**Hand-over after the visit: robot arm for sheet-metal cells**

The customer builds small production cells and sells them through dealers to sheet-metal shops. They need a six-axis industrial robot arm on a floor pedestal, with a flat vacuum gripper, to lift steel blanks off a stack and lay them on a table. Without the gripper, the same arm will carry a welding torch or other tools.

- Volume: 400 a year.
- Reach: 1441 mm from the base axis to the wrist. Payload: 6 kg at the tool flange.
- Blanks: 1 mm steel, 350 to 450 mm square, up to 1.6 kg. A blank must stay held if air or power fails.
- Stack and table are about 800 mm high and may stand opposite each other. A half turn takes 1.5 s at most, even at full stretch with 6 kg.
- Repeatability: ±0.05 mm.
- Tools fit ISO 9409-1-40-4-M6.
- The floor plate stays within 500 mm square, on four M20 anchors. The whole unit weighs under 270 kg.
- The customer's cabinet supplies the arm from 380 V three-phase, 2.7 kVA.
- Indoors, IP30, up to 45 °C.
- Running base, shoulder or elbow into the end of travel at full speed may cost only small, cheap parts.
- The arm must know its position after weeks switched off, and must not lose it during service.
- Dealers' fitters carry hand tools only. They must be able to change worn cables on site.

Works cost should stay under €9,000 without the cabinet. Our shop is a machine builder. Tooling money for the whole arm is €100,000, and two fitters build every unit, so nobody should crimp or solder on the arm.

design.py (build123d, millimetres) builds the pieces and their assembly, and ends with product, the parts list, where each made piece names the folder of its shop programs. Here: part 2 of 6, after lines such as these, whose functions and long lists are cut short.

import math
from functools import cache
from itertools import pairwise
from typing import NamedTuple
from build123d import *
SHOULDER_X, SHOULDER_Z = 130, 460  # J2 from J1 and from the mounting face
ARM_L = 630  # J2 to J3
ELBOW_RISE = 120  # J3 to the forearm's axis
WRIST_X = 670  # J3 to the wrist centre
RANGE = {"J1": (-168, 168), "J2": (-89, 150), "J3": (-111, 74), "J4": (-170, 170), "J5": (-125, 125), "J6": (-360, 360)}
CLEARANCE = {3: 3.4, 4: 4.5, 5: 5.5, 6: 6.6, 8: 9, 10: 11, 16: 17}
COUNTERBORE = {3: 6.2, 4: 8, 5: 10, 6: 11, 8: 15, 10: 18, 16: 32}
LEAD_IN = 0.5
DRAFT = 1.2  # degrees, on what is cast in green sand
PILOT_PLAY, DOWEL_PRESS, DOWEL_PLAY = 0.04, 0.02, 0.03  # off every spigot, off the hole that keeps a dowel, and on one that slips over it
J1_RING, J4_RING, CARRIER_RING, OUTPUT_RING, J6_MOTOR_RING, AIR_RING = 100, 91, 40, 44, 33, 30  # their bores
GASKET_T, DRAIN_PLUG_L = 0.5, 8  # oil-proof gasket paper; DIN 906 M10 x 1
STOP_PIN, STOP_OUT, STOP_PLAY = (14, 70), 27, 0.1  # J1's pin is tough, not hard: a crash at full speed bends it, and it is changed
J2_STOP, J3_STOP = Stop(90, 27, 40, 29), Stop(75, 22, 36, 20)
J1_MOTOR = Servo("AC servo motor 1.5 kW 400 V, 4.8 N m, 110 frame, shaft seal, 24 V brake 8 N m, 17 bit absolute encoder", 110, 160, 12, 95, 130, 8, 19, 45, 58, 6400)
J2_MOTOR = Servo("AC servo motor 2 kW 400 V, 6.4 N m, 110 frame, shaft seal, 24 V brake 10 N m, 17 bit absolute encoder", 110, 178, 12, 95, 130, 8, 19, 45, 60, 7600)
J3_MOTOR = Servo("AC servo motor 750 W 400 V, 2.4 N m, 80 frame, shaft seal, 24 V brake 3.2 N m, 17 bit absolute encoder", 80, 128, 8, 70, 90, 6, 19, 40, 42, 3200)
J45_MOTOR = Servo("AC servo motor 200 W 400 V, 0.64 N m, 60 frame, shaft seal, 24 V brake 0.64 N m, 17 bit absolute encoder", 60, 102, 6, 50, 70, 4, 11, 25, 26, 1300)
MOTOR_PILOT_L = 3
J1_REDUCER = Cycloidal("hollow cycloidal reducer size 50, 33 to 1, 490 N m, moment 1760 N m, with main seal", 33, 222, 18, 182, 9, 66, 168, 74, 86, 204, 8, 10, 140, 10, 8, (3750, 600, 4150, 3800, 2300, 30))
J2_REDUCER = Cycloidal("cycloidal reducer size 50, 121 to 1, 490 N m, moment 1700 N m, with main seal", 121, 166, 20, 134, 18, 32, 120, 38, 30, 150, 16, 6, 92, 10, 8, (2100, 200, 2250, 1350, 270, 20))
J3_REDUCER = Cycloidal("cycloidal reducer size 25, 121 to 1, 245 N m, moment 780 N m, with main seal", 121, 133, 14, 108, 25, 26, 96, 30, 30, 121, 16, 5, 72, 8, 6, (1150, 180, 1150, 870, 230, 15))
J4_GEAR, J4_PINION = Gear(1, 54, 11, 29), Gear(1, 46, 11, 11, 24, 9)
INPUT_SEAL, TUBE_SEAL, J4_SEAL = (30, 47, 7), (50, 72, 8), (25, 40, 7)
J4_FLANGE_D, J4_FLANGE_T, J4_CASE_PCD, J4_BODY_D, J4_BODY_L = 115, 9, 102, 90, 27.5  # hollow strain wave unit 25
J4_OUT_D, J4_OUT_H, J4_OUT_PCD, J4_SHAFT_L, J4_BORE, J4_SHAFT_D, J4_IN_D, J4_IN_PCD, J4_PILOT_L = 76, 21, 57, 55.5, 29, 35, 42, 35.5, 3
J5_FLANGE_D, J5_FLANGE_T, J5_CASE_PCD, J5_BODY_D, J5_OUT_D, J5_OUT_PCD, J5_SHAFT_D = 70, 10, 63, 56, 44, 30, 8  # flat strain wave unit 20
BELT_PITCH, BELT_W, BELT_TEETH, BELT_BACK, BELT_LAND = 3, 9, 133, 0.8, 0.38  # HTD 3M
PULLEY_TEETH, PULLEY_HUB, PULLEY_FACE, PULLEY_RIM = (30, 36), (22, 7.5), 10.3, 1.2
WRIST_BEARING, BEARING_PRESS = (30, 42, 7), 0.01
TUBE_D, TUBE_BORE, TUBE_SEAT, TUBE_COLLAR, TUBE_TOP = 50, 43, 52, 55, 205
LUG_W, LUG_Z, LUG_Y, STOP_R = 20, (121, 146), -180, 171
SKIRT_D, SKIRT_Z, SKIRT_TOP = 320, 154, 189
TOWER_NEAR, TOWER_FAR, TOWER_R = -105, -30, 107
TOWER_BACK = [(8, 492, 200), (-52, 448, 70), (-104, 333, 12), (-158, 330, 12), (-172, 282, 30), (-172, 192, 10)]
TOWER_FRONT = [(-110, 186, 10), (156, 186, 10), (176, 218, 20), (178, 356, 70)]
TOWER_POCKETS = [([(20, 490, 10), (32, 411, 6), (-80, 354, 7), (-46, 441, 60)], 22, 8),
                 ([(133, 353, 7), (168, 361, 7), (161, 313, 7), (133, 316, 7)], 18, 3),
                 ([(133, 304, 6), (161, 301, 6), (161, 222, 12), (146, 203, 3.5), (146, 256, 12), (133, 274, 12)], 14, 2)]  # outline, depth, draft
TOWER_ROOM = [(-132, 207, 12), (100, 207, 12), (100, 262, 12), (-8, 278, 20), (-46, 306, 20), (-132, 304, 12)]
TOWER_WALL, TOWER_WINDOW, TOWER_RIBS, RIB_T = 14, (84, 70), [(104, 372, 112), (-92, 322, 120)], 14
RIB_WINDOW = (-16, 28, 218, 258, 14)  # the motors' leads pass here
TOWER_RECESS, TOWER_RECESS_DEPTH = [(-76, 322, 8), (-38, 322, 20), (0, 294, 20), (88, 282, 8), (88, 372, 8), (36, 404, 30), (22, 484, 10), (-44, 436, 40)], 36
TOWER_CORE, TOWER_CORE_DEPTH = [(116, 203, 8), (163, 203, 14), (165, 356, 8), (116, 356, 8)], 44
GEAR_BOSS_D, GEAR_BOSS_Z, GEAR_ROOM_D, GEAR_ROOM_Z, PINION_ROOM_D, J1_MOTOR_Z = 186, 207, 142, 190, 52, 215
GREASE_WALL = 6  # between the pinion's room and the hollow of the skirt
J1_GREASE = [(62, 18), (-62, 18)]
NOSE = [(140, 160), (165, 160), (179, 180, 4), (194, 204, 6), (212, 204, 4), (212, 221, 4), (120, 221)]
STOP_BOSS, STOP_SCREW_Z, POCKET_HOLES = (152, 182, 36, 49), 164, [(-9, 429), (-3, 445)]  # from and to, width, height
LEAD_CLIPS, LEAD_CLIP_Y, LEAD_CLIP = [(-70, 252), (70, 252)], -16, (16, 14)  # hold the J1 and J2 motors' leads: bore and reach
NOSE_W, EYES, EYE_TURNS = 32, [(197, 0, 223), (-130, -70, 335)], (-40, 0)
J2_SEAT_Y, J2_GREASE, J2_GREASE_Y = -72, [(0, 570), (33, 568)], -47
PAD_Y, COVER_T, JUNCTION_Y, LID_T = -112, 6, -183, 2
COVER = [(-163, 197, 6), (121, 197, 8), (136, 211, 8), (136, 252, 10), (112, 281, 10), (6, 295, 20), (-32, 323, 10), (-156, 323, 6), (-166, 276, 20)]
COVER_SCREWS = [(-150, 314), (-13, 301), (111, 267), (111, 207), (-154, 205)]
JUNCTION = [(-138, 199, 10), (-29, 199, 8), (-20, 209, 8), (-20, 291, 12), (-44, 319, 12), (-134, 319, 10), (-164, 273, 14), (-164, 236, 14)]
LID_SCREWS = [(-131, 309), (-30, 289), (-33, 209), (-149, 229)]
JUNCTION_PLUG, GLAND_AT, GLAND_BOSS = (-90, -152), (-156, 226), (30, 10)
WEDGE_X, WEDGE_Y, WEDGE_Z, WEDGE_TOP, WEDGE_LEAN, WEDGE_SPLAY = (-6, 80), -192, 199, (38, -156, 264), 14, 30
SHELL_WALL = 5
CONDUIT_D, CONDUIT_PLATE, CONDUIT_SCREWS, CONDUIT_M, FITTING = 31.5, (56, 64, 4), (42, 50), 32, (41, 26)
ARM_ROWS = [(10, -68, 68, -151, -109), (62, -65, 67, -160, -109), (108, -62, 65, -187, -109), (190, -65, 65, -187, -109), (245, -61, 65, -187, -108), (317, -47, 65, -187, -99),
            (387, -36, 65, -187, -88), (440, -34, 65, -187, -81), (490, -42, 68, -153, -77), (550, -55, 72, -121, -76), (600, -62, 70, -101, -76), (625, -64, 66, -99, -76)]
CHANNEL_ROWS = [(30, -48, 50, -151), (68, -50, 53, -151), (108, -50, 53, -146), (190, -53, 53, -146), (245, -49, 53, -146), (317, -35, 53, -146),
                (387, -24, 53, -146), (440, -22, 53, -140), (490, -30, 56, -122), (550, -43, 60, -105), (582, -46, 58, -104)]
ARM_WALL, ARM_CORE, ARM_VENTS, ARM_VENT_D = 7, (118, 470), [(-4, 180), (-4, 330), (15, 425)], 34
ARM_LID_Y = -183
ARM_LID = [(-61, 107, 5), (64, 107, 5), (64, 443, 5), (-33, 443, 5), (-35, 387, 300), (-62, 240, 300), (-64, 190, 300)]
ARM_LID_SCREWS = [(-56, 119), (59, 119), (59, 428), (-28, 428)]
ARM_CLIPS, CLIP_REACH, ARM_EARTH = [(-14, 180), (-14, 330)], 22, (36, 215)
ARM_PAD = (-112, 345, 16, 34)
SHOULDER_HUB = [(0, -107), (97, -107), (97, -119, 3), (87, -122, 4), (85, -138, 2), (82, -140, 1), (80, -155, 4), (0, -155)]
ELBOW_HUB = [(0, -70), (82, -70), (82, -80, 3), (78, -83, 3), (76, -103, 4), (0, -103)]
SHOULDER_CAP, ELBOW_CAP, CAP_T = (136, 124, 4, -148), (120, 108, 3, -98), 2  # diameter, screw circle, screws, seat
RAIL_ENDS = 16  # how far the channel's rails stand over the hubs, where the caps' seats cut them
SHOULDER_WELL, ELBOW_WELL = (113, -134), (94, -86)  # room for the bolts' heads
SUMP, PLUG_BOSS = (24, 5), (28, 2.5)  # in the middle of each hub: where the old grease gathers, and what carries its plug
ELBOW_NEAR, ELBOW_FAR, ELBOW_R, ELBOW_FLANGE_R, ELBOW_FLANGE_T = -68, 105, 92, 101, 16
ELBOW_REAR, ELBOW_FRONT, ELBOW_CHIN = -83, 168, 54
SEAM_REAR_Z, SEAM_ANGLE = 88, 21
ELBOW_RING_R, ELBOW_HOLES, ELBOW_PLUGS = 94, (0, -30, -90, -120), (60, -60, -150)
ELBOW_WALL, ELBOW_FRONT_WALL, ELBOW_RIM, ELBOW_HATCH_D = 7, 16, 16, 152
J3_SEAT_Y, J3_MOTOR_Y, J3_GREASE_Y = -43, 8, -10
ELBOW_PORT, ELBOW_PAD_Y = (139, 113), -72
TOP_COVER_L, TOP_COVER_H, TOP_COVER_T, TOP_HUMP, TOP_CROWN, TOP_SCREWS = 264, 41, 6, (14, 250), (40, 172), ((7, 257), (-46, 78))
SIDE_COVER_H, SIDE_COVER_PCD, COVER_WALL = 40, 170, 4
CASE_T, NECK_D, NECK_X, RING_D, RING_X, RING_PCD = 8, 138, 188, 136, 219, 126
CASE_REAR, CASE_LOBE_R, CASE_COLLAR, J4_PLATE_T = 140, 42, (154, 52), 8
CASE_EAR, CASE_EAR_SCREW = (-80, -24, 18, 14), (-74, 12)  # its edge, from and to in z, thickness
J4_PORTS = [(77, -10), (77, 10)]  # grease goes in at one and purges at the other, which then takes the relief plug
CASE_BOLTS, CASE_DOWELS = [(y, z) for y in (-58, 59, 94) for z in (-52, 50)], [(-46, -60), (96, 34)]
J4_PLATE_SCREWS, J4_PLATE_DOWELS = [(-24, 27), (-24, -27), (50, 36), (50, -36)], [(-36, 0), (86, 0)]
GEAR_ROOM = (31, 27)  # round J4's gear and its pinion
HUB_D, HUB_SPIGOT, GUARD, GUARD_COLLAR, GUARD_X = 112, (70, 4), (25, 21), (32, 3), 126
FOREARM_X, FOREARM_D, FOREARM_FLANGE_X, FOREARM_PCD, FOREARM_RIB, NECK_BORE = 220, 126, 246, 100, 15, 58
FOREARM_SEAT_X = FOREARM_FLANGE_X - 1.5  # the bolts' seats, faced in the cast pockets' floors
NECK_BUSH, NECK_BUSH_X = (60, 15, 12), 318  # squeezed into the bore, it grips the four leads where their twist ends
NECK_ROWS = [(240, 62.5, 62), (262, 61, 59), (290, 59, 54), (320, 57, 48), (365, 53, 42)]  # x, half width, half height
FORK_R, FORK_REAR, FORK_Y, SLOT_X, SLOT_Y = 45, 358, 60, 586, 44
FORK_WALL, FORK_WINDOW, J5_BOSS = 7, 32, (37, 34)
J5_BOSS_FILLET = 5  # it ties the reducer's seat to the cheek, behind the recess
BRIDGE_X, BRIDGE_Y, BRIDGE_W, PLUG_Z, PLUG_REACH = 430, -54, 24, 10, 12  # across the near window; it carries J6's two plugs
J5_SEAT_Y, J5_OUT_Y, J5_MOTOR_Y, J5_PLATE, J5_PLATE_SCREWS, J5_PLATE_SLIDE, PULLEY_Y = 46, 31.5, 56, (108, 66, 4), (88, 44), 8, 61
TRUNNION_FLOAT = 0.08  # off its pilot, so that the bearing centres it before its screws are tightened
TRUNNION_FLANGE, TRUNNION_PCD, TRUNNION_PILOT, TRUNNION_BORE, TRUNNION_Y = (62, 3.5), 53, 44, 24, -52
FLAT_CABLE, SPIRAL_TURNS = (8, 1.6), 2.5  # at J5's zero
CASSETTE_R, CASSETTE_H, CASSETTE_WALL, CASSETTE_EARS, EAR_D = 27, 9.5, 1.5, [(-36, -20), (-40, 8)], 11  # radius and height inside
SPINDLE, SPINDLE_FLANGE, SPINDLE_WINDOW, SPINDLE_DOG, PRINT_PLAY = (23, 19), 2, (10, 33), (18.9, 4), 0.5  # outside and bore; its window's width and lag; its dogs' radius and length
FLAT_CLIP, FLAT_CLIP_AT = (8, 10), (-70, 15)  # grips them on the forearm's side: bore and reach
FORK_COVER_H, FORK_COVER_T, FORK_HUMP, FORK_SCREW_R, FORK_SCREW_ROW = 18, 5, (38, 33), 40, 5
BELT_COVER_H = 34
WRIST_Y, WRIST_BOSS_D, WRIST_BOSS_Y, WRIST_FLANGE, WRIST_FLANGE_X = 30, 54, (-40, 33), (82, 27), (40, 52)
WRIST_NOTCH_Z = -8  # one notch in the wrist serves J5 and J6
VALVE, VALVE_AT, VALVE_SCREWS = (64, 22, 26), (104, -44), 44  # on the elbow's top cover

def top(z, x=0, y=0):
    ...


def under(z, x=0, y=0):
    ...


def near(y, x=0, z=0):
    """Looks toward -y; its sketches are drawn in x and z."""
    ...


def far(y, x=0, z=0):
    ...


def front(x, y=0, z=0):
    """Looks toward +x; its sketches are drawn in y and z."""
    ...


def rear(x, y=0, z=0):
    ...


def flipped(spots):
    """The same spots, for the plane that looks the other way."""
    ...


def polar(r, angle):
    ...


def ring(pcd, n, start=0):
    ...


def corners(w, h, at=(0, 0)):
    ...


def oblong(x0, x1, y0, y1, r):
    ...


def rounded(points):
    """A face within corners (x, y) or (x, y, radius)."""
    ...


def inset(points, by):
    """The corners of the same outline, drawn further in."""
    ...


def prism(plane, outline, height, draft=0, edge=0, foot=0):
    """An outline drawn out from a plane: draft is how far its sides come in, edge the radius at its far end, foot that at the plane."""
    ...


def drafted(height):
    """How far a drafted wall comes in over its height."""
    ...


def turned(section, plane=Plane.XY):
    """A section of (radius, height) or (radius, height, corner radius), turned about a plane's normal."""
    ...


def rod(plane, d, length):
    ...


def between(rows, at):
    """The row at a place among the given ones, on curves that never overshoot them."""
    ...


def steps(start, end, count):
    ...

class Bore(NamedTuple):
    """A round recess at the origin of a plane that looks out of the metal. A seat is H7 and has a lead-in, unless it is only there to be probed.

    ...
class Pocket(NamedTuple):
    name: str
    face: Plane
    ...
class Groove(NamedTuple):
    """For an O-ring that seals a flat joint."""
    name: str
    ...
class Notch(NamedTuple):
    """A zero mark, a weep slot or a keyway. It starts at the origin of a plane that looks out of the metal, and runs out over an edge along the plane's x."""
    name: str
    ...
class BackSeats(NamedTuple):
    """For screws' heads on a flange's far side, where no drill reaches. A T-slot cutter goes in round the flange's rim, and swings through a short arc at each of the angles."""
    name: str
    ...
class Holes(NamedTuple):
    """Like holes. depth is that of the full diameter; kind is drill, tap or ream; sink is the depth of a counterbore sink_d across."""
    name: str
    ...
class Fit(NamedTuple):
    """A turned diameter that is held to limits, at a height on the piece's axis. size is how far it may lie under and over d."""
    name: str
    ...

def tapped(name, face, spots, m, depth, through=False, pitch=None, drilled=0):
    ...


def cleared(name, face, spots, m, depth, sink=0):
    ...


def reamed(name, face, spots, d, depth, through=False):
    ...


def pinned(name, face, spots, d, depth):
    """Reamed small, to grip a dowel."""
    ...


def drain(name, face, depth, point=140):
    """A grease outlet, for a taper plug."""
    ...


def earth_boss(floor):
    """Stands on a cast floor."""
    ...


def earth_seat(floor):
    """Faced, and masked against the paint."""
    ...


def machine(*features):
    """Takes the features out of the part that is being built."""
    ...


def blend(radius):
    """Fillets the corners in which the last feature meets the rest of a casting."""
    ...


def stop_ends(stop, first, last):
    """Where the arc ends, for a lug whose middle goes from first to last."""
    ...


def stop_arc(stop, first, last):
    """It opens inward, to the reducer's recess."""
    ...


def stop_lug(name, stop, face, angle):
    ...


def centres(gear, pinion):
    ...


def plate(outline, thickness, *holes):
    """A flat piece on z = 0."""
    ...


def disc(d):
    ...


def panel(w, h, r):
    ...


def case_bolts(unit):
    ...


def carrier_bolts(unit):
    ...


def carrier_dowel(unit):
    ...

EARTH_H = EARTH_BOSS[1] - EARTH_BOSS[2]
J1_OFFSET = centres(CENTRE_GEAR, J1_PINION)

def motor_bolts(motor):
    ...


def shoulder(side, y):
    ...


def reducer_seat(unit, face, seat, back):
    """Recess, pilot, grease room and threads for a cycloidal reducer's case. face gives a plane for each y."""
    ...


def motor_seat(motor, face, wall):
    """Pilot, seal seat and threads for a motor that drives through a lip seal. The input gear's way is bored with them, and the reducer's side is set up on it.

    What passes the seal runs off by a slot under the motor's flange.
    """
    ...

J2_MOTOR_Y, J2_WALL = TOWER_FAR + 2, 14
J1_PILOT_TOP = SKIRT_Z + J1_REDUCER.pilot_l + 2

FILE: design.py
J2_ARC = stop_ends(J2_STOP, *RANGE["J2"])
TURRET_CUTS = {
    "under": [Bore("J1 case's pilot", under(SKIRT_Z), J1_REDUCER.pilot_d, J1_PILOT_TOP - SKIRT_Z, seat=True),
              Bore("centre gear's room", under(J1_PILOT_TOP), GEAR_ROOM_D, GEAR_ROOM_Z - J1_PILOT_TOP),
              Bore("lip seal's seat", under(GEAR_ROOM_Z), TUBE_SEAL[1], TUBE_SEAL[2] + 0.5, seat=True),
              Bore("cable tube's way", under(GEAR_ROOM_Z + TUBE_SEAL[2] + 0.5), TUBE_D + 4, GEAR_BOSS_Z - GEAR_ROOM_Z - TUBE_SEAL[2] - 0.5, seat=True, probed=True),
              tapped("J1 case", under(SKIRT_Z), case_bolts(J1_REDUCER), J1_REDUCER.case_m, 20),
              Holes("J1 stop", under(SKIRT_Z), [(STOP_R, 0)], STOP_PIN[0], STOP_PIN[1] - STOP_OUT, through=False),
              Notch("J1 zero", Plane((1 - SKIRT_D / 2, 0, SKIRT_Z), (-1, 0, 0), (0, 0, -1)), 5)],
    "top": [Bore("J1 motor's pilot", top(J1_MOTOR_Z, 0, J1_OFFSET), J1_MOTOR.pilot, MOTOR_PILOT_L + 1, seat=True),
            Bore("pinion's room", top(J1_MOTOR_Z - MOTOR_PILOT_L - 1, 0, J1_OFFSET), PINION_ROOM_D, J1_MOTOR_Z - MOTOR_PILOT_L - J1_PILOT_TOP),
            tapped("J1 motor", top(J1_MOTOR_Z, 0, J1_OFFSET), motor_bolts(J1_MOTOR), J1_MOTOR.m, 15), Groove("J1 motor's O-ring", top(J1_MOTOR_Z, 0, J1_OFFSET), J1_RING)],
    "jig": [tapped("J1 grease", top(GEAR_BOSS_Z), J1_GREASE, 10, GEAR_BOSS_Z - GEAR_ROOM_Z, through=True, pitch=1),
            *[tapped("J2 grease", top(z), [(SHOULDER_X + x, J2_GREASE_Y)], 10, 10, through=True, pitch=1, drilled=z - SHOULDER_Z - 30) for x, z in J2_GREASE],
            *[tapped("eye bolt", top(z), [(x, y)], 8, 16, through=x > 0, drilled=21) for x, y, z in EYES],
            tapped("stop pin's screw", near(-STOP_BOSS[2] / 2), [(STOP_R, STOP_SCREW_Z)], 5, (STOP_BOSS[2] - STOP_PIN[0]) / 2 + 1, through=True),
            tapped("lead clips", far(LEAD_CLIP_Y), flipped(LEAD_CLIPS), 5, 9)],
    "near": [*reducer_seat(J2_REDUCER, lambda y: shoulder(near, y), J2_SEAT_Y, (TOWER_NEAR, J2_MOTOR_Y - J2_WALL)),
             Pocket("J2 stop's arc", shoulder(near, TOWER_NEAR), stop_arc(J2_STOP, *J2_ARC), J2_STOP.depth), Notch("J2 zero", near(TOWER_NEAR, SHOULDER_X + J2_STOP.radius, SHOULDER_Z), 21, 2),
             tapped("turret cover", near(PAD_Y), COVER_SCREWS, 5, 12), tapped("user's holes", near(TOWER_NEAR + TOWER_POCKETS[0][1]), POCKET_HOLES, 4, 7)],
    "far": motor_seat(J2_MOTOR, shoulder(far, J2_MOTOR_Y), J2_WALL)}


def tower_outline():
    """Back and front of the tower run into the shoulder's round."""
    def tangent(point, side):
        dx, dz = point[0] - SHOULDER_X, point[1] - SHOULDER_Z
        return math.degrees(math.atan2(dz, dx) + side * math.acos(TOWER_R / math.hypot(dx, dz)))
    first, last = tangent(TOWER_FRONT[-1], 1), tangent(TOWER_BACK[0], -1)
    third = (last - first) / 3
    crown = [polar(TOWER_R / math.cos(math.radians(third / 2)), first + third * (k + 0.5)) for k in range(3)]
    return TOWER_FRONT + [(SHOULDER_X + u, SHOULDER_Z + v, TOWER_R) for u, v in crown] + TOWER_BACK


@cache
def turret_casting():
    r, seat, pad = SKIRT_D / 2, J1_OFFSET + PINION_ROOM_D / 2 + GREASE_WALL, J1_MOTOR.frame / 2 + 2
    with BuildPart() as turret:
        add(turned([(0, SKIRT_Z), (seat, SKIRT_Z), (seat + 1, SKIRT_TOP - 14, 5), (r - 13, SKIRT_TOP - 14, 5), (r - 12, SKIRT_Z), (r, SKIRT_Z), (r, SKIRT_TOP, 4),
                    (GEAR_BOSS_D / 2 + 2, SKIRT_TOP, 4), (GEAR_BOSS_D / 2, GEAR_BOSS_Z), (0, GEAR_BOSS_Z)]))
        add(prism(near(TOWER_FAR), tower_outline(), TOWER_FAR - TOWER_NEAR, edge=5, foot=5))
        blend(3)
        add(prism(near(TOWER_NEAR + 8), inset(COVER, -3.5), TOWER_NEAR + 8 - PAD_Y, draft=1))  # the cover's pad
        blend(2.5)
        add(prism(top(SKIRT_TOP - 8, 0, J1_OFFSET), oblong(-pad, pad, -pad, pad, 12), J1_MOTOR_Z - SKIRT_TOP + 8))
        blend(3)
        add(rod(shoulder(far, TOWER_FAR - 2), J2_MOTOR.pcd + 24, J2_MOTOR_Y - TOWER_FAR + 2))
        add(prism(near(NOSE_W / 2), NOSE, NOSE_W))
        blend(3)
        add(prism(top(SKIRT_Z), oblong(*STOP_BOSS[:2], -STOP_BOSS[2] / 2, STOP_BOSS[2] / 2, 3), STOP_BOSS[3]))
        for x, z in LEAD_CLIPS:
            add(prism(far(TOWER_FAR - 1, x, z), oblong(-8, 8, -8, LEAD_CLIP[1] + 8, 4), LEAD_CLIP_Y - TOWER_FAR + 1, draft=0.5))
        for x, height, reach in TOWER_RIBS:
            add(prism(front(x - RIB_T / 2), [(TOWER_FAR - 8, SKIRT_TOP - 8), (reach, SKIRT_TOP - 8), (reach, SKIRT_TOP + 6, 8), (TOWER_FAR + 14, height, 10), (TOWER_FAR - 8, height)], RIB_T))
            add(prism(front(x - RIB_T / 2), oblong(*RIB_WINDOW), RIB_T), mode=Mode.SUBTRACT)
        for x, y, z in EYES:
            add(rod(under(z, x, y), 26, 12))
            blend(1.5)
        for x, z in J2_GREASE:
            add(rod(under(z, SHOULDER_X + x, J2_GREASE_Y), 18, 16))
            blend(2)
        for outline, depth, draft in TOWER_POCKETS:
            add(prism(near(TOWER_NEAR), outline, -depth, draft, edge=2), mode=Mode.SUBTRACT)
        add(prism(near(TOWER_FAR), TOWER_RECESS, TOWER_RECESS_DEPTH, 3, edge=4), mode=Mode.SUBTRACT)
        add(prism(near(TOWER_FAR), TOWER_CORE, TOWER_CORE_DEPTH, 3, edge=4), mode=Mode.SUBTRACT)
        add(prism(near(PAD_Y), TOWER_ROOM, PAD_Y - TOWER_FAR + TOWER_WALL, edge=6), mode=Mode.SUBTRACT)
        add(prism(near(TOWER_FAR + 1), oblong(-TOWER_WINDOW[0] / 2, TOWER_WINDOW[0] / 2, GEAR_BOSS_Z, GEAR_BOSS_Z + TOWER_WINDOW[1] - 6, 12), TOWER_WALL + 10), mode=Mode.SUBTRACT)
    return turret.part


def make_turret():
    with BuildPart() as turret:
        add(turret_casting())
        for side in TURRET_CUTS.values():
            machine(*side)
    return turret.part


STOP_PIN_SECTION = [(0, 0), (STOP_PIN[0] / 2 - 2, 0), ((STOP_PIN[0] - STOP_PLAY) / 2, 2), ((STOP_PIN[0] - STOP_PLAY) / 2, STOP_PIN[1] - 2), (STOP_PIN[0] / 2 - 2, STOP_PIN[1]), (0, STOP_PIN[1])]


def make_j1_stop_pin():
    with BuildPart() as pin:
        revolve(Plane.XZ * rounded(STOP_PIN_SECTION), Axis.Z)
    return pin.part


WEDGE_FACE = Plane(Pos(WEDGE_TOP) * Rot(WEDGE_SPLAY, WEDGE_LEAN, 0))
WEDGE_OUTLINE = oblong(*WEDGE_X, WEDGE_Y, PAD_Y + 20, 8)
JUNCTION_TOP = max(z for _, z, _ in JUNCTION)
CONDUIT_SPOTS = corners(*CONDUIT_SCREWS)
TURRET_COVER_CUTS = {
    "back": [cleared("turret", far(PAD_Y), flipped(COVER_SCREWS), 5, COVER_T)],
    "front": [tapped("lid", near(JUNCTION_Y), LID_SCREWS, 4, 8, through=True)],
    "wedge": [Bore("conduit's way", WEDGE_FACE, CONDUIT_M + 3, 8), tapped("conduit plate", WEDGE_FACE, CONDUIT_SPOTS, 4, 8, through=True)],
    "jig": [tapped("blind plug", top(JUNCTION_TOP), [JUNCTION_PLUG], 25, SHELL_WALL, through=True, pitch=1.5),
            tapped("gland", front(WEDGE_X[1] + GLAND_BOSS[1]), [GLAND_AT], 16, SHELL_WALL + GLAND_BOSS[1], through=True, pitch=1.5)]}


@cache
def turret_cover_casting():
    with BuildPart() as hood:  # the conduit's wedge
        add(prism(top(WEDGE_Z), WEDGE_OUTLINE, 120, foot=6))
        split(bisect_by=WEDGE_FACE, keep=Keep.BOTTOM)
        split(bisect_by=near(PAD_Y - 1))
    with BuildPart() as hollow:
        add(prism(top(WEDGE_Z + SHELL_WALL), inset(WEDGE_OUTLINE, SHELL_WALL), 120, foot=2))
        split(bisect_by=WEDGE_FACE.offset(-8), keep=Keep.BOTTOM)
    with BuildPart() as cover:
        add(prism(near(PAD_Y), COVER, COVER_T, edge=1.5))
        add(prism(near(PAD_Y), JUNCTION, PAD_Y - JUNCTION_Y))
        blend(2)
        add(hood.part)
        add(rod(front(WEDGE_X[1] - 2, *GLAND_AT), GLAND_BOSS[0], GLAND_BOSS[1] + 2))
        add(hollow.part, mode=Mode.SUBTRACT)
        add(prism(near(PAD_Y), inset(JUNCTION, SHELL_WALL), PAD_Y - JUNCTION_Y - 8, edge=2.5), mode=Mode.SUBTRACT)
        add(prism(near(PAD_Y), inset(JUNCTION, 17), PAD_Y - JUNCTION_Y), mode=Mode.SUBTRACT)
    return cover.part


def make_turret_cover():
    with BuildPart() as cover:
        add(turret_cover_casting())
        for side in TURRET_COVER_CUTS.values():
            machine(*side)
    return cover.part


def make_junction_lid():
    return plate(rounded(JUNCTION), LID_T, cleared("screws", top(LID_T), LID_SCREWS, 4, LID_T))


CONDUIT_THREAD = tapped("conduit fitting", top(CONDUIT_PLATE[2]), [(0, 0)], CONDUIT_M, CONDUIT_PLATE[2], through=True, pitch=1.5)


def make_conduit_plate():
    w, h, t = CONDUIT_PLATE
    return plate(panel(w, h, 6), t, cleared("screws", top(t), CONDUIT_SPOTS, 4, t), CONDUIT_THREAD)


# ================================================================ lower arm
J2_OUT_Y, J3_OUT_Y = J2_SEAT_Y - J2_REDUCER.carrier_h, J3_SEAT_Y - J3_REDUCER.carrier_h
CLIP_PAD_Y = CHANNEL_ROWS[3][3] - 2


def cap_screws(cap):
    return ring(cap[1], cap[2], 45 if cap[2] == 4 else 90)


def hub_cuts(unit, z, hub, out, cap, well):
    """What each end of the arm has on its inner and on its outer side, and its drain."""
    inner, outer = hub[0][1], hub[-1][1]
    return ([Bore("carrier's seat", far(inner, 0, z), unit.carrier_d, inner - out, seat=True), pinned("carrier's dowel", far(out, 0, z), carrier_dowel(unit), unit.dowel, 10),
             Groove("carrier's O-ring", far(out, 0, z), CARRIER_RING), Notch("zero", far(inner, hub[1][0] - 1, z), 5)],
            [Bore("cap's seat", near(outer - RAIL_ENDS, 0, z), cap[0] + 2, cap[3] - outer + RAIL_ENDS), Bore("bolts' well", near(cap[3], 0, z), well[0], well[1] - cap[3], island=PLUG_BOSS),
             cleared("carrier bolts", near(well[1], 0, z), carrier_bolts(unit), unit.carrier_m, out - well[1]), tapped("cap", near(cap[3], 0, z), cap_screws(cap), 4, 8)],
            drain("drain", near(well[1] - PLUG_BOSS[1], 0, z), out - well[1] + PLUG_BOSS[1]))  # grease goes in behind the reducer, and leaves here


SHOULDER_CUTS = hub_cuts(J2_REDUCER, 0, SHOULDER_HUB, J2_OUT_Y, SHOULDER_CAP, SHOULDER_WELL)
ELBOW_END_CUTS = hub_cuts(J3_REDUCER, ARM_L, ELBOW_HUB, J3_OUT_Y, ELBOW_CAP, ELBOW_WELL)
J2_LUG, J3_LUG = stop_lug("J2 stop", J2_STOP, far(SHOULDER_HUB[0][1]), 180), stop_lug("J3 stop", J3_STOP, far(ELBOW_HUB[0][1], 0, ARM_L), 0)  # both on the shank's side
ARM_FLOOR = near(CHANNEL_ROWS[3][3], *ARM_EARTH)
ARM_CUTS = {
    "inner": [*SHOULDER_CUTS[0], *ELBOW_END_CUTS[0]],
    "outer": [*SHOULDER_CUTS[1], *ELBOW_END_CUTS[1], tapped("cable cover", near(ARM_LID_Y), ARM_LID_SCREWS, 4, 10), earth_seat(ARM_FLOOR)],
    "hold": [SHOULDER_CUTS[2], ELBOW_END_CUTS[2], tapped("conduit clips", near(CLIP_PAD_Y), ARM_CLIPS, 5, ARM_WALL + 3, through=True)],
    "jig": [tapped("earth", ARM_FLOOR.offset(EARTH_H), [(0, 0)], 4, ARM_WALL + EARTH_H + 1, through=True)]}


def arm_section(z, x0, x1, y0, y1, outer, inner):
    return top(z) * rounded([(x0, y0, outer), (x1, y0, outer), (x1, y1, inner), (x0, y1, inner)])


def arm_hollow(wall):
    """What lies so far under the skin, between the channel's floor and the arm's inner side."""
    more = ARM_WALL - wall
    with BuildPart() as hollow:
        rows = [(between(ARM_ROWS, z), between(CHANNEL_ROWS, z)[3]) for z in steps(ARM_CORE[0] - more, ARM_CORE[1] + more, 14)]
        loft([arm_section(z, x0 + wall, x1 - wall, floor + wall, y1 - wall, 5 + more, 7 + more) for (z, x0, x1, _, y1), floor in rows])
    return hollow.part


@cache
def lower_arm_casting():
    with BuildPart() as arm:
        loft([arm_section(*between(ARM_ROWS, z), 4, 12) for z in steps(ARM_ROWS[0][0], ARM_ROWS[-1][0], 30)])
        split(bisect_by=far(ARM_LID_Y))
        add(turned(SHOULDER_HUB, far(0)))
        blend(1.5)
        add(turned(ELBOW_HUB, far(0, 0, ARM_L)))
        blend(3)
        loft([arm_section(*between(CHANNEL_ROWS, z)[:3], -220, between(CHANNEL_ROWS, z)[3], 6, 6) for z in steps(CHANNEL_ROWS[0][0], CHANNEL_ROWS[-1][0], 28)], mode=Mode.SUBTRACT)
        add(arm_hollow(ARM_WALL), mode=Mode.SUBTRACT)
        for x, z in ARM_VENTS:  # the core's prints
            add(rod(far(between(ARM_ROWS, z)[4] - ARM_WALL - 8, x, z), ARM_VENT_D, 30), mode=Mode.SUBTRACT)
        for out, z in ((J2_OUT_Y, 0), (J3_OUT_Y, ARM_L)):
            add(turned([(0, 0), (SUMP[0] / 2 - 1, 0, 2), (SUMP[0] / 2, 2 * SUMP[1]), (0, 2 * SUMP[1])], far(out - SUMP[1], 0, z)), mode=Mode.SUBTRACT)
        for x, z in ARM_CLIPS:
            add(prism(near(CLIP_PAD_Y, x, z), oblong(-7, CLIP_REACH + 7, -8, 8, 4), -4))
        add(earth_boss(ARM_FLOOR))
        y, z, w, h = ARM_PAD
        add(prism(front(ARM_ROWS[5][2] - 3, y, z), oblong(-w / 2, w / 2, -h / 2, h / 2, w / 2 - 0.5), 8, edge=1.5))
        blend(2)
    return arm.part


def make_lower_arm():
    with BuildPart() as arm:
        add(lower_arm_casting())
        add([J2_LUG.solid(), J3_LUG.solid()])
        for side in ARM_CUTS.values():
            machine(*side)
    return arm.part


def make_cable_cover():
    return plate(rounded(ARM_LID), LID_T, cleared("screws", top(LID_T), ARM_LID_SCREWS, 4, LID_T))

def make_shoulder_cap():
    return plate(disc(SHOULDER_CAP[0]), CAP_T, cleared("screws", top(CAP_T), cap_screws(SHOULDER_CAP), 4, CAP_T))


def make_elbow_cap():
    return plate(disc(ELBOW_CAP[0]), CAP_T, cleared("screws", top(CAP_T), cap_screws(ELBOW_CAP), 4, CAP_T))


# ================================================================ elbow
J4_OFFSET = centres(J4_GEAR, J4_PINION)
SEAM = Plane(Pos(ELBOW_REAR, 0, SEAM_REAR_Z) * Rot(0, -SEAM_ANGLE, 0))
ELBOW_TOP = SEAM_REAR_Z + (ELBOW_FRONT - ELBOW_REAR) * math.tan(math.radians(SEAM_ANGLE))
ELBOW_SIDE = [(ELBOW_REAR, ELBOW_TOP + 20, 9), (ELBOW_REAR, ELBOW_R * math.tan(math.radians(30)), 40), (-ELBOW_R, 18, 40), (-ELBOW_R, -ELBOW_R, ELBOW_R), (ELBOW_R, -ELBOW_R, ELBOW_R),
              (ELBOW_R, ELBOW_CHIN, 22), (ELBOW_FRONT + 20, ELBOW_CHIN, 9), (ELBOW_FRONT + 20, ELBOW_TOP + 20, 9)]  # before the seam and the front cut it
ELBOW_FACE = front(ELBOW_FRONT, 0, ELBOW_RISE)
ELBOW_PAD = near(ELBOW_PAD_Y, *ELBOW_PORT)
TOP_SPOTS = [(s, y) for s in TOP_SCREWS[0] for y in TOP_SCREWS[1]]
PLUG_SPOTS = [polar(ELBOW_RING_R, 90 - a) for a in ELBOW_PLUGS]
PLUG_Y = ELBOW_NEAR - 2
SIDE_SPOTS = ring(SIDE_COVER_PCD, 4, 45)
J3_WALL = 14
J3_ARC = stop_ends(J3_STOP, 180 - RANGE["J3"][1], 180 - RANGE["J3"][0])
ELBOW_CUTS = {
    "near": [*reducer_seat(J3_REDUCER, near, J3_SEAT_Y, (ELBOW_NEAR, J3_MOTOR_Y - J3_WALL)),
             Pocket("J3 stop's arc", near(ELBOW_NEAR), stop_arc(J3_STOP, *J3_ARC), J3_STOP.depth), Notch("J3 zero", near(ELBOW_NEAR, J3_STOP.radius), 30, 2),
             Bore("conduit's way", ELBOW_PAD, CONDUIT_M + 3, 14), tapped("conduit plate", ELBOW_PAD, CONDUIT_SPOTS, 4, 8),
             tapped("user's holes", near(ELBOW_NEAR), [polar(ELBOW_RING_R, 90 - a) for a in ELBOW_HOLES], 5, 8), tapped("plugs", near(PLUG_Y), PLUG_SPOTS, 5, 10)],
    "far": [*motor_seat(J3_MOTOR, far(J3_MOTOR_Y), J3_WALL), tapped("side cover", far(ELBOW_FAR), SIDE_SPOTS, 4, 9)],
    "front": [tapped("gear case", ELBOW_FACE, CASE_BOLTS, 6, 11), pinned("gear case's dowels", ELBOW_FACE, CASE_DOWELS, 6, 9)],
    "seam": [tapped("top cover", SEAM, TOP_SPOTS, 4, 8)],
    "jig": [tapped("J3 grease", rear(-ELBOW_R - 3), [(J3_GREASE_Y, 0)], 10, 10, through=True, pitch=1, drilled=ELBOW_R + 3 - 34)]}


def lobes(first, second):
    """Two rounds, on the forearm's axis and on the J4 motor's, and what lies between them."""
    with BuildSketch() as both:
        Circle(first)
        with Locations((J4_OFFSET, 0)):
            Circle(second)
        with Locations((J4_OFFSET / 2, 0)):
            Rectangle(J4_OFFSET, 2 * min(first, second))
    return both.sketch.face()


@cache
def elbow_casting():
    w, h, _ = CONDUIT_PLATE
    with BuildPart() as room:
        add(prism(near(ELBOW_FAR - 9), inset(ELBOW_SIDE, ELBOW_WALL + 2), ELBOW_FAR - 9 - ELBOW_NEAR - ELBOW_WALL, edge=4, foot=4))
        split(bisect_by=SEAM.offset(-13), keep=Keep.BOTTOM)
        split(bisect_by=rear(ELBOW_FRONT - ELBOW_FRONT_WALL))
        add(turned([(0, ELBOW_NEAR), (ELBOW_FLANGE_R, ELBOW_NEAR), (ELBOW_FLANGE_R, ELBOW_NEAR + ELBOW_FLANGE_T, 3), (ELBOW_R - 3, ELBOW_NEAR + ELBOW_FLANGE_T + 4, 5), (ELBOW_R - 3, -24, 5), (66, -24, 5), (64, 0, 4), (56, 2), (56, J3_MOTOR_Y), (0, J3_MOTOR_Y)], far(0)), mode=Mode.SUBTRACT)
        add(rod(rear(0, J3_GREASE_Y), 24, ELBOW_R), mode=Mode.SUBTRACT)  # carries the grease way
        for u, v in SIDE_SPOTS:
            add(rod(near(ELBOW_FAR, u, v), 15, 17), mode=Mode.SUBTRACT)
    with BuildPart() as elbow:
        add(prism(near(ELBOW_FAR), ELBOW_SIDE, ELBOW_FAR - ELBOW_NEAR, edge=5))
        add(turned([(0, ELBOW_NEAR), (ELBOW_FLANGE_R, ELBOW_NEAR, 3), (ELBOW_FLANGE_R, ELBOW_NEAR + ELBOW_FLANGE_T, 3), (ELBOW_R - 12, ELBOW_NEAR + ELBOW_FLANGE_T + 8), (0, ELBOW_NEAR + ELBOW_FLANGE_T + 8)], far(0)))
        for u, v in PLUG_SPOTS:
            add(rod(far(PLUG_Y, u, v), 18, ELBOW_FLANGE_T + 1))
        add(prism(ELBOW_PAD, oblong(-w / 2, w / 2, -h / 2, h / 2, 6), -8))
        blend(2)
        add(rod(front(-ELBOW_R - 3, J3_GREASE_Y), 20, 8))
        split(bisect_by=SEAM, keep=Keep.BOTTOM)
        split(bisect_by=rear(ELBOW_FRONT))
        add(room.part, mode=Mode.SUBTRACT)
        add(prism(SEAM, oblong(ELBOW_RIM + 8, TOP_COVER_L - ELBOW_RIM - 14, ELBOW_NEAR + ELBOW_RIM - 4, ELBOW_FAR - ELBOW_RIM + 2, 12), -14), mode=Mode.SUBTRACT)
        add(rod(near(ELBOW_FAR), ELBOW_HATCH_D, 10), mode=Mode.SUBTRACT)
        extrude(ELBOW_FACE * lobes(CASE_COLLAR[1] + 2, CASE_LOBE_R + 2), -ELBOW_FRONT_WALL - 1, dir=(1, 0, 0), mode=Mode.SUBTRACT)
        extrude(ELBOW_FACE * lobes(CASE_LOBE_R + 2, CASE_LOBE_R + 2), CASE_REAR - J4_PLATE_T - 8 - ELBOW_FRONT, dir=(1, 0, 0), mode=Mode.SUBTRACT)
    return elbow.part


def make_elbow_housing():
    with BuildPart() as elbow:
        add(elbow_casting())
        for side in ELBOW_CUTS.values():
            machine(*side)
    return elbow.part


VALVE_SPOTS = [(side * VALVE_SCREWS / 2, 0) for side in (-1, 1)]
TOP_COVER_HOLES = cleared("screws", under(0), flipped(TOP_SPOTS), 4, TOP_COVER_T)
VALVE_THREADS = tapped("valve", top(TOP_COVER_H, *VALVE_AT), VALVE_SPOTS, 3, COVER_WALL + 0.5, through=True)


@cache
def top_cover_casting():
    def hump(wall):
        side = [(TOP_HUMP[0], -12), (TOP_HUMP[1], -12), (TOP_HUMP[1], TOP_COVER_T + 2, 12), (TOP_CROWN[1], TOP_COVER_H, 90), (TOP_CROWN[0], TOP_COVER_H, 30), (TOP_HUMP[0], TOP_COVER_T + 8, 12)]
        with BuildPart() as part:
            add(prism(near(ELBOW_FAR - 1 - wall), inset(side, wall), ELBOW_FAR - ELBOW_NEAR - 2 - 2 * wall))
            draft(part.faces().filter_by(Plane.XZ), Plane.XY, DRAFT)
            flanks = part.faces().sort_by(Axis.Y)
            fillet(flanks[0].edges() + flanks[-1].edges(), 7 - wall)
            split(bisect_by=Plane.XY)
        return part.part
    with BuildPart() as cover:
        add(prism(Plane.XY, oblong(0, TOP_COVER_L, ELBOW_NEAR, ELBOW_FAR, 6), TOP_COVER_T, draft=0.3))
        add(hump(0))
        blend(2.5)
        add(hump(COVER_WALL + 0.5), mode=Mode.SUBTRACT)
    return cover.part


def make_elbow_top_cover():
    with BuildPart() as cover:
        add(top_cover_casting())
        machine(TOP_COVER_HOLES, VALVE_THREADS)
    return cover.part


SIDE_COVER_HOLES = cleared("screws", under(0), SIDE_SPOTS, 4, TOP_COVER_T)


@cache
def side_cover_casting():
    r, h, t = ELBOW_HATCH_D / 2, SIDE_COVER_H, COVER_WALL
    with BuildPart() as cover:
        revolve(Plane.XZ * rounded([(r - 1, 0), (ELBOW_R, 0), (ELBOW_R - 0.3, TOP_COVER_T, 2), (r + t - 1, TOP_COVER_T, 2), (r + t - 3, h, 10), (0, h), (0, h - t), (r - 3, h - t, 6)]), Axis.Z)
    return cover.part


def make_elbow_side_cover():
    with BuildPart() as cover:
        add(side_cover_casting())
        machine(SIDE_COVER_HOLES)
    return cover.part


# ================================================================ J4
J4_FLOOR = NECK_X - J4_BODY_L - 0.5
RING_SPOTS = ring(RING_PCD, 4, 45)
J4_CASE_SPOTS = ring(J4_CASE_PCD, 12)
GEAR_CASE_CUTS = {
    "rear": [Pocket("gears' room", rear(CASE_REAR), lobes(*GEAR_ROOM), J4_FLOOR - CASE_REAR + 0.5),
             tapped("motor plate", rear(CASE_REAR), J4_PLATE_SCREWS, 4, 10), pinned("motor plate's dowels", rear(CASE_REAR), J4_PLATE_DOWELS, 4, 7),
             cleared("elbow housing", rear(ELBOW_FRONT), flipped(CASE_BOLTS), 6, CASE_T), reamed("elbow's dowels", rear(ELBOW_FRONT), flipped(CASE_DOWELS), 6 + DOWEL_PLAY, CASE_T, through=True)],
    "front": [Bore("reducer's seat", front(NECK_X), J4_BODY_D, NECK_X - J4_FLOOR, seat=True), tapped("reducer", front(NECK_X), J4_CASE_SPOTS, 4, 9), tapped("neck ring", front(NECK_X), RING_SPOTS, 3, 8),
              tapped("ear", front(ELBOW_FRONT + CASE_EAR[3]), [CASE_EAR_SCREW], 5, 9),
              drain("J4 grease", front(ELBOW_FRONT + CASE_T), ELBOW_FRONT + CASE_T - J4_FLOOR + 8)._replace(spots=J4_PORTS)]}


@cache
def gear_case_casting():
    with BuildPart() as case:
        add(prism(front(ELBOW_FRONT), oblong(ELBOW_NEAR + 1, ELBOW_FAR - 1, ELBOW_CHIN - ELBOW_RISE, round(ELBOW_TOP) - ELBOW_RISE, 10), CASE_T, edge=2))
        add(rod(front(ELBOW_FRONT), NECK_D, NECK_X - ELBOW_FRONT))
        blend(2)
        add(prism(front(ELBOW_FRONT), oblong(CASE_EAR[0], -NECK_D / 2 + 12, *CASE_EAR[1:3], 5), CASE_EAR[3], edge=2))
        add(turned([(0, CASE_COLLAR[0] - 3), (CASE_LOBE_R - 2, CASE_COLLAR[0] - 3), (CASE_COLLAR[1], CASE_COLLAR[0], 3), (CASE_COLLAR[1], ELBOW_FRONT), (0, ELBOW_FRONT)], front(0)))
        extrude(front(CASE_REAR) * lobes(CASE_LOBE_R, CASE_LOBE_R), ELBOW_FRONT - CASE_REAR, dir=(1, 0, 0))
    return case.part


def make_j4_gear_case():
    with BuildPart() as case:
        add(gear_case_casting())
        for side in GEAR_CASE_CUTS.values():
            machine(*side)
    return case.part


J4_PLATE_CUTS = [Bore("lip seal's seat", top(J4_PLATE_T), J4_SEAL[1], J4_PLATE_T, seat=True), Bore("motor's pilot", top(J4_PLATE_T, J4_OFFSET), J45_MOTOR.pilot, J4_PLATE_T, seat=True),
                 tapped("motor", top(J4_PLATE_T, J4_OFFSET), motor_bolts(J45_MOTOR), 4, J4_PLATE_T, through=True),
                 cleared("gear case", top(J4_PLATE_T), J4_PLATE_SCREWS, 4, J4_PLATE_T), reamed("dowels", top(J4_PLATE_T), J4_PLATE_DOWELS, 4 + DOWEL_PLAY, J4_PLATE_T, through=True)]


def make_j4_motor_plate():
    return plate(lobes(CASE_LOBE_R, CASE_LOBE_R), J4_PLATE_T, *J4_PLATE_CUTS)


def make_j4_plate_gasket():
    return plate(lobes(CASE_LOBE_R, CASE_LOBE_R), GASKET_T, Pocket("gears' room", top(GASKET_T), lobes(*GEAR_ROOM), GASKET_T),
                 cleared("screws and dowels", top(GASKET_T), J4_PLATE_SCREWS + J4_PLATE_DOWELS, 4, GASKET_T))


def make_j4_motor_gasket():
    return plate(panel(J45_MOTOR.frame, J45_MOTOR.frame, 5), GASKET_T, Bore("pilot", top(GASKET_T), J45_MOTOR.pilot + 0.5, GASKET_T), cleared("screws", top(GASKET_T), motor_bolts(J45_MOTOR), 4, GASKET_T))


RING_L, RING_SINK, J4_NOTCH_Y = RING_X - NECK_X, 12, -RING_D / 2 - 3
RING_CUTS = {"rear": [Bore("bore", rear(NECK_X), J4_FLANGE_D + 0.3, RING_L), cleared("gear case", rear(NECK_X), RING_SPOTS, 3, RING_L - RING_SINK)],
             "front": [*[Bore("screw's head", front(RING_X, *spot), COUNTERBORE[3], RING_SINK) for spot in RING_SPOTS], Notch("J4 zero", Plane((RING_X, J4_NOTCH_Y, 0), (0, -1, 0), (1, 0, 0)), 7)]}


def zero_lug(x0, x1, radius):
    """One of the two lugs that line up at J4's zero."""
    return prism(front(x0), oblong(-radius - 6, -radius + 5, -6, 6, 4), x1 - x0, draft=drafted(x1 - x0))


@cache
def neck_ring_casting():
    with BuildPart() as collar:
        add(turned([(0, NECK_X), (RING_D / 2 + drafted(RING_L), NECK_X), (RING_D / 2, RING_X), (0, RING_X)], front(0)))
        add(zero_lug(NECK_X, RING_X, RING_D / 2))
        blend(2)
    return collar.part


def make_neck_ring():
    with BuildPart() as collar:
        add(neck_ring_casting())
        for side in RING_CUTS.values():
            machine(*side)
    return collar.part


HUB_X = NECK_X + J4_OUT_H
HUB_T, HUB_L = FOREARM_X - HUB_X, FOREARM_X - HUB_X + HUB_SPIGOT[1]
FOREARM_SPOTS = [polar(FOREARM_PCD / 2, quarter + a) for quarter in (0, 90, 180, 270) for a in (31, 59)]
FOREARM_DOWEL = [(0, FOREARM_PCD / 2)]
GUARD_PRESS = 0.05
HUB_SECTION = [(GUARD[0] / 2 + 0.5, 2), (J4_SHAFT_D / 2 + 1.5, 2), (J4_SHAFT_D / 2 + 1.5, 0), ((J4_OUT_D + PILOT_PLAY) / 2, 0), ((J4_OUT_D + PILOT_PLAY) / 2, LEAD_IN - J4_PILOT_L),
               (J4_OUT_D / 2 + LEAD_IN, -J4_PILOT_L), (HUB_D / 2 - LEAD_IN, -J4_PILOT_L), (HUB_D / 2, LEAD_IN - J4_PILOT_L), (HUB_D / 2, HUB_T), ((HUB_SPIGOT[0] - PILOT_PLAY) / 2, HUB_T),
               ((HUB_SPIGOT[0] - PILOT_PLAY) / 2, HUB_L - LEAD_IN), (HUB_SPIGOT[0] / 2 - LEAD_IN, HUB_L), (GUARD[0] / 2 + 1, HUB_L), (GUARD[0] / 2 + 0.5, HUB_L - LEAD_IN)]
HUB_CUTS = [cleared("reducer's output", top(HUB_L), ring(J4_OUT_PCD, 12), 4, HUB_L, sink=HUB_L - 7), tapped("forearm", top(HUB_T), FOREARM_SPOTS, 6, HUB_T + J4_PILOT_L, through=True),
            reamed("forearm's dowel", top(HUB_T), FOREARM_DOWEL, 6, HUB_T + J4_PILOT_L, through=True)]
HUB_FITS = [Fit("reducer's output", -J4_PILOT_L / 2, J4_OUT_D + PILOT_PLAY, (0, 0.03)), Fit("hollow shaft's seat, 26 H7", HUB_L / 2, GUARD[0] + 1, (0, 0.021)),
            Fit("forearm's spigot", HUB_T + HUB_SPIGOT[1] / 2, HUB_SPIGOT[0] - PILOT_PLAY, (-0.015, 0.015))]


def make_j4_hub():
    with BuildPart() as hub:
        revolve(Plane.XZ * rounded(HUB_SECTION), Axis.Z)
        machine(*HUB_CUTS)
    return hub.part


GUARD_L = HUB_X + HUB_L - GUARD_X
GUARD_SECTION = [(GUARD[1] / 2, 0), (GUARD[0] / 2 - 0.8, 0), (GUARD[0] / 2, 2), (GUARD[0] / 2, GUARD_L - 14), ((GUARD[0] + 1 + GUARD_PRESS) / 2, GUARD_L - 12), ((GUARD[0] + 1 + GUARD_PRESS) / 2, GUARD_L),
                 (GUARD_COLLAR[0] / 2, GUARD_L), (GUARD_COLLAR[0] / 2, GUARD_L + GUARD_COLLAR[1]), (GUARD[1] / 2, GUARD_L + GUARD_COLLAR[1])]
GUARD_FITS = [Fit("press fit, 26 u7", GUARD_L - 6, GUARD[0] + 1 + GUARD_PRESS, (-0.002, 0.019)), Fit("lip seal's track, 25 h9", 10, GUARD[0], (-0.052, 0), 0.8)]


def make_j4_hollow_shaft():
    with BuildPart() as tube:
        revolve(Plane.XZ * rounded(GUARD_SECTION), Axis.Z)
    return tube.part


# ================================================================ forearm
def belt_centres():
    """The distance of the pulleys at which the belt is taut."""
    r1, r2 = (n * BELT_PITCH / (2 * math.pi) for n in PULLEY_TEETH)
    straight = BELT_PITCH * BELT_TEETH - math.pi * (r1 + r2)
    return (straight + math.sqrt(straight ** 2 - 8 * (r2 - r1) ** 2)) / 4


J5_MOTOR_X = WRIST_X - belt_centres()
FORK_SPOTS = [(FORK_REAR - FORK_SCREW_R, 0), (WRIST_X + FORK_SCREW_R, 0), *[(x, z) for x in steps(FORK_REAR, WRIST_X, FORK_SCREW_ROW) for z in (FORK_SCREW_R, -FORK_SCREW_R)]]
J5_CASE_SPOTS, TRUNNION_SPOTS, J5_PLATE_SPOTS = ring(J5_CASE_PCD, 8, 22.5), ring(TRUNNION_PCD, 4, 45), corners(*J5_PLATE_SCREWS)
PLUG_CLIPS = [(BRIDGE_X, side * (PLUG_Z + PLUG_REACH)) for side in (1, -1)]
FOREARM_CUTS = {
    "far": [Bore("J5 reducer's recess", far(FORK_Y, WRIST_X), J5_FLANGE_D + 1, FORK_Y - J5_SEAT_Y), Bore("J5 reducer's seat", far(J5_SEAT_Y, WRIST_X), J5_BODY_D, J5_SEAT_Y - J5_BOSS[1], seat=True),
            tapped("J5 reducer", far(J5_SEAT_Y, WRIST_X), J5_CASE_SPOTS, 3, 8),
            Pocket("motor plate's bed", far(FORK_Y, J5_MOTOR_X), panel(J5_PLATE[0] + J5_PLATE_SLIDE + 2, J5_PLATE[1] + 2, 8), FORK_Y - J5_MOTOR_Y),
            tapped("motor plate", far(J5_MOTOR_Y, J5_MOTOR_X), J5_PLATE_SPOTS, 4, 10, through=True), tapped("far cover", far(FORK_Y), FORK_SPOTS, 4, 9)],
    "near": [Bore("trunnion's recess", near(-FORK_Y, WRIST_X), TRUNNION_FLANGE[0] + 2, FORK_Y + TRUNNION_Y), Bore("trunnion's seat", near(TRUNNION_Y, WRIST_X), TRUNNION_PILOT, -TRUNNION_Y - SLOT_Y, seat=True),
             tapped("trunnion", near(TRUNNION_Y, WRIST_X), TRUNNION_SPOTS, 4, -TRUNNION_Y - SLOT_Y, through=True), tapped("near cover", near(-FORK_Y), FORK_SPOTS, 4, 9),
             tapped("plugs' clips", near(BRIDGE_Y), PLUG_CLIPS, 4, 8, through=True), Notch("J5 zero", near(-FORK_Y, WRIST_X + FORK_R - 0.5, WRIST_NOTCH_Z), 4, FORK_Y - SLOT_Y),
             tapped("cassette", near(-FORK_Y, WRIST_X), CASSETTE_EARS, 4, 8), tapped("flat cables' clip", near(-FORK_Y, WRIST_X), [FLAT_CLIP_AT], 4, 8)],
    "rear": [Bore("hub's spigot", rear(FOREARM_X), HUB_SPIGOT[0], HUB_SPIGOT[1] + 1, seat=True), cleared("hub", rear(FOREARM_X), FOREARM_SPOTS, 6, FOREARM_FLANGE_X - FOREARM_X),
             pinned("hub's dowel", rear(FOREARM_X), flipped(FOREARM_DOWEL), 6, 10), Notch("J4 zero", Plane((FOREARM_X, J4_NOTCH_Y, 0), (0, -1, 0), (-1, 0, 0)), 7),
             BackSeats("hub's bolts", front(FOREARM_SEAT_X), [45 + 90 * k for k in range(4)])]}


def stadium(x0, x1, r):
    return oblong(x0 - r, x1 + r, -r, r, r)


@cache
def forearm_casting():
    r, wall, plate_end = FOREARM_D / 2, FORK_WALL, J5_PLATE_SCREWS[0] / 2 + 8
    with BuildPart() as pockets:  # four, for the bolts' heads
        for y, z in corners(2, 2):
            add(prism(front(FOREARM_FLANGE_X), oblong(*sorted((y * FOREARM_RIB, y * 90)), *sorted((z * FOREARM_RIB, z * 90)), 4), 90, foot=3))
        add(turned([(0, FOREARM_X), (43, FOREARM_X), (43, 288, 60), (60, 340), (0, 340)], front(0)), mode=Mode.SUBTRACT)
    with BuildPart() as forearm:
        for x in steps(NECK_ROWS[0][0], NECK_ROWS[-1][0], 7):
            with BuildSketch(front(x)):
                Ellipse(*between(NECK_ROWS, x)[:0:-1], rotation=90)
        loft()
        add(rod(front(FOREARM_X), 2 * r, FOREARM_FLANGE_X - FOREARM_X))
        add(pockets.part, mode=Mode.SUBTRACT)
        add(zero_lug(FOREARM_X, FOREARM_X + 12, RING_D / 2 - 1))
        add(prism(near(FORK_Y), stadium(FORK_REAR, WRIST_X, FORK_R), 2 * FORK_Y))
        add(prism(top(-FORK_R), oblong(SLOT_X, WRIST_X + 2 * FORK_R, -SLOT_Y, SLOT_Y, 16), 2 * FORK_R), mode=Mode.SUBTRACT)
        add(rod(far(J5_BOSS[1], WRIST_X), 2 * J5_BOSS[0], SLOT_Y - J5_BOSS[1] + 1))
        blend(J5_BOSS_FILLET)
        add(rod(front(FOREARM_X), NECK_BORE, FORK_REAR - FOREARM_X), mode=Mode.SUBTRACT)
        add(prism(near(J5_MOTOR_Y - 10), oblong(FORK_REAR - 26, SLOT_X - 8, wall - FORK_R, FORK_R - wall, 24), J5_MOTOR_Y - 10 + FORK_Y - 14, edge=4, foot=4), mode=Mode.SUBTRACT)
        add(prism(near(0), oblong(FORK_REAR - 14, SLOT_X - 16, -FORK_WINDOW, FORK_WINDOW, 18), FORK_Y), mode=Mode.SUBTRACT)
        add(prism(far(0), oblong(FORK_REAR - 14, J5_MOTOR_X - plate_end - 12, -FORK_WINDOW, FORK_WINDOW, 18), FORK_Y), mode=Mode.SUBTRACT)
        add(prism(far(0, J5_MOTOR_X), oblong(-FORK_WINDOW - 3, FORK_WINDOW + 3, -FORK_WINDOW, FORK_WINDOW, 5), FORK_Y), mode=Mode.SUBTRACT)
        add(prism(far(0, J5_MOTOR_X), oblong(-plate_end - 20, 0, -12, 12, 5), FORK_Y), mode=Mode.SUBTRACT)  # lets the motor's plugs by
        add(prism(far(BRIDGE_Y, BRIDGE_X), oblong(-BRIDGE_W / 2, BRIDGE_W / 2, -FORK_WINDOW - 4, FORK_WINDOW + 4, 2), 8))
    return forearm.part


def make_forearm():
    with BuildPart() as forearm:
        add(forearm_casting())
        for side in FOREARM_CUTS.values():
            machine(*side)
    return forearm.part


def make_neck_bush():
    d, hole, t = NECK_BUSH
    with BuildPart() as bush:
        with BuildSketch():
            Circle(d / 2)
            Circle(hole / 2, mode=Mode.SUBTRACT)
            Rectangle(d, 1, align=(Align.MIN, Align.CENTER), mode=Mode.SUBTRACT)  # opens to take the cables
        extrude(amount=t)
    return bush.part


FORK_MIDDLE = (FORK_REAR + WRIST_X) / 2
FORK_COVER_SPOTS = [(x - FORK_MIDDLE, z) for x, z in FORK_SPOTS]


def fork_cover_holes(height):
    return cleared("screws", top(height), FORK_COVER_SPOTS, 4, height, sink=height - FORK_COVER_T)


@cache
def fork_cover_casting(height):
    half, (low, high), wall = WRIST_X - FORK_MIDDLE, FORK_HUMP, COVER_WALL - 0.5
    with BuildPart() as cover:
        add(prism(Plane.XY, stadium(-half, half, FORK_R - 0.5), FORK_COVER_T, draft=0.3))
        add(prism(top(FORK_COVER_T - 1), stadium(-half, half, low), height - FORK_COVER_T + 1, draft=low - high, edge=4))
        blend(2)
        add(prism(Plane.XY, stadium(-half, half, low - wall), height - wall, draft=low - high, edge=2), mode=Mode.SUBTRACT)
    return cover.part


def fork_cover(height):
    with BuildPart() as cover:
        add(fork_cover_casting(height))
        machine(fork_cover_holes(height))
    return cover.part


def make_forearm_cover():
    return fork_cover(FORK_COVER_H)


def make_belt_cover():
    return fork_cover(BELT_COVER_H)


J5_PLATE_CUTS = [Bore("motor's pilot", top(J5_PLATE[2]), J45_MOTOR.pilot, J5_PLATE[2], seat=True), tapped("motor", top(J5_PLATE[2]), motor_bolts(J45_MOTOR), 4, J5_PLATE[2], through=True)]


def j5_plate_blank():
    with BuildPart() as sheet:
        with BuildSketch():
            RectangleRounded(*J5_PLATE[:2], 7)
            with Locations(*J5_PLATE_SPOTS):  # the motor slides to tighten the belt
                SlotCenterToCenter(J5_PLATE_SLIDE, CLEARANCE[4], mode=Mode.SUBTRACT)
        extrude(amount=J5_PLATE[2])
    return sheet.part


def make_j5_motor_plate():
    with BuildPart() as sheet:
        add(j5_plate_blank())
        machine(*J5_PLATE_CUTS)
    return sheet.part


TRUNNION_SHOULDER = WRIST_BOSS_Y[0] - TRUNNION_Y
TRUNNION_L, JOURNAL_R = TRUNNION_SHOULDER + WRIST_BEARING[2], (WRIST_BEARING[0] + BEARING_PRESS) / 2
TRUNNION_SECTION = [(TRUNNION_BORE / 2, -TRUNNION_FLANGE[1] + 2), (TRUNNION_BORE / 2 + 2, -TRUNNION_FLANGE[1]), (TRUNNION_FLANGE[0] / 2, -TRUNNION_FLANGE[1]), (TRUNNION_FLANGE[0] / 2, 0),
                    ((TRUNNION_PILOT - TRUNNION_FLOAT) / 2, 0), ((TRUNNION_PILOT - TRUNNION_FLOAT) / 2, 8), (TRUNNION_PILOT / 2 - 1, 9), (WRIST_BEARING[0] / 2 + 2, 9), (WRIST_BEARING[0] / 2 + 2, TRUNNION_SHOULDER),
                    (JOURNAL_R, TRUNNION_SHOULDER), (JOURNAL_R, TRUNNION_L - LEAD_IN), (JOURNAL_R - LEAD_IN, TRUNNION_L), (TRUNNION_BORE / 2 + 1, TRUNNION_L), (TRUNNION_BORE / 2, TRUNNION_L - 1)]
TRUNNION_HOLES = cleared("fork", under(-TRUNNION_FLANGE[1]), TRUNNION_SPOTS, 4, TRUNNION_FLANGE[1])
TRUNNION_FITS = [Fit("bearing's journal, 30 k6", TRUNNION_L - WRIST_BEARING[2] / 2, 2 * JOURNAL_R, (-0.008, 0.005), 0.8), Fit("pilot", 4, TRUNNION_PILOT - TRUNNION_FLOAT, (-0.02, 0.02))]


def make_trunnion():
    with BuildPart() as stub:
        revolve(Plane.XZ * rounded(TRUNNION_SECTION), Axis.Z)
        machine(TRUNNION_HOLES)
    return stub.part


CASSETTE_OUT, SPIRAL_R = CASSETTE_R + CASSETTE_WALL, (SPINDLE[0] / 2 + FLAT_CABLE[1], CASSETTE_R - FLAT_CABLE[1])  # the spiral runs between these radii
SPIRAL_Y, CASSETTE_TOP = -FORK_Y - CASSETTE_WALL - CASSETTE_H / 2, -FORK_Y - 2 * CASSETTE_WALL - CASSETTE_H
SPINDLE_SEAT = WRIST_BOSS_Y[0] + WRIST_BEARING[2] + PRINT_PLAY + SPINDLE_FLANGE
SPIRAL_END = 90 - 360 * SPIRAL_TURNS  # it comes in at the top


def cassette_plan():
    """A round, with two ears."""
    with BuildSketch() as plan:
        Circle(CASSETTE_OUT)
        for u, v in CASSETTE_EARS:
            SlotCenterPoint((0.75 * u, 0.75 * v), (u, v), EAR_D)
    return plan.sketch.face()
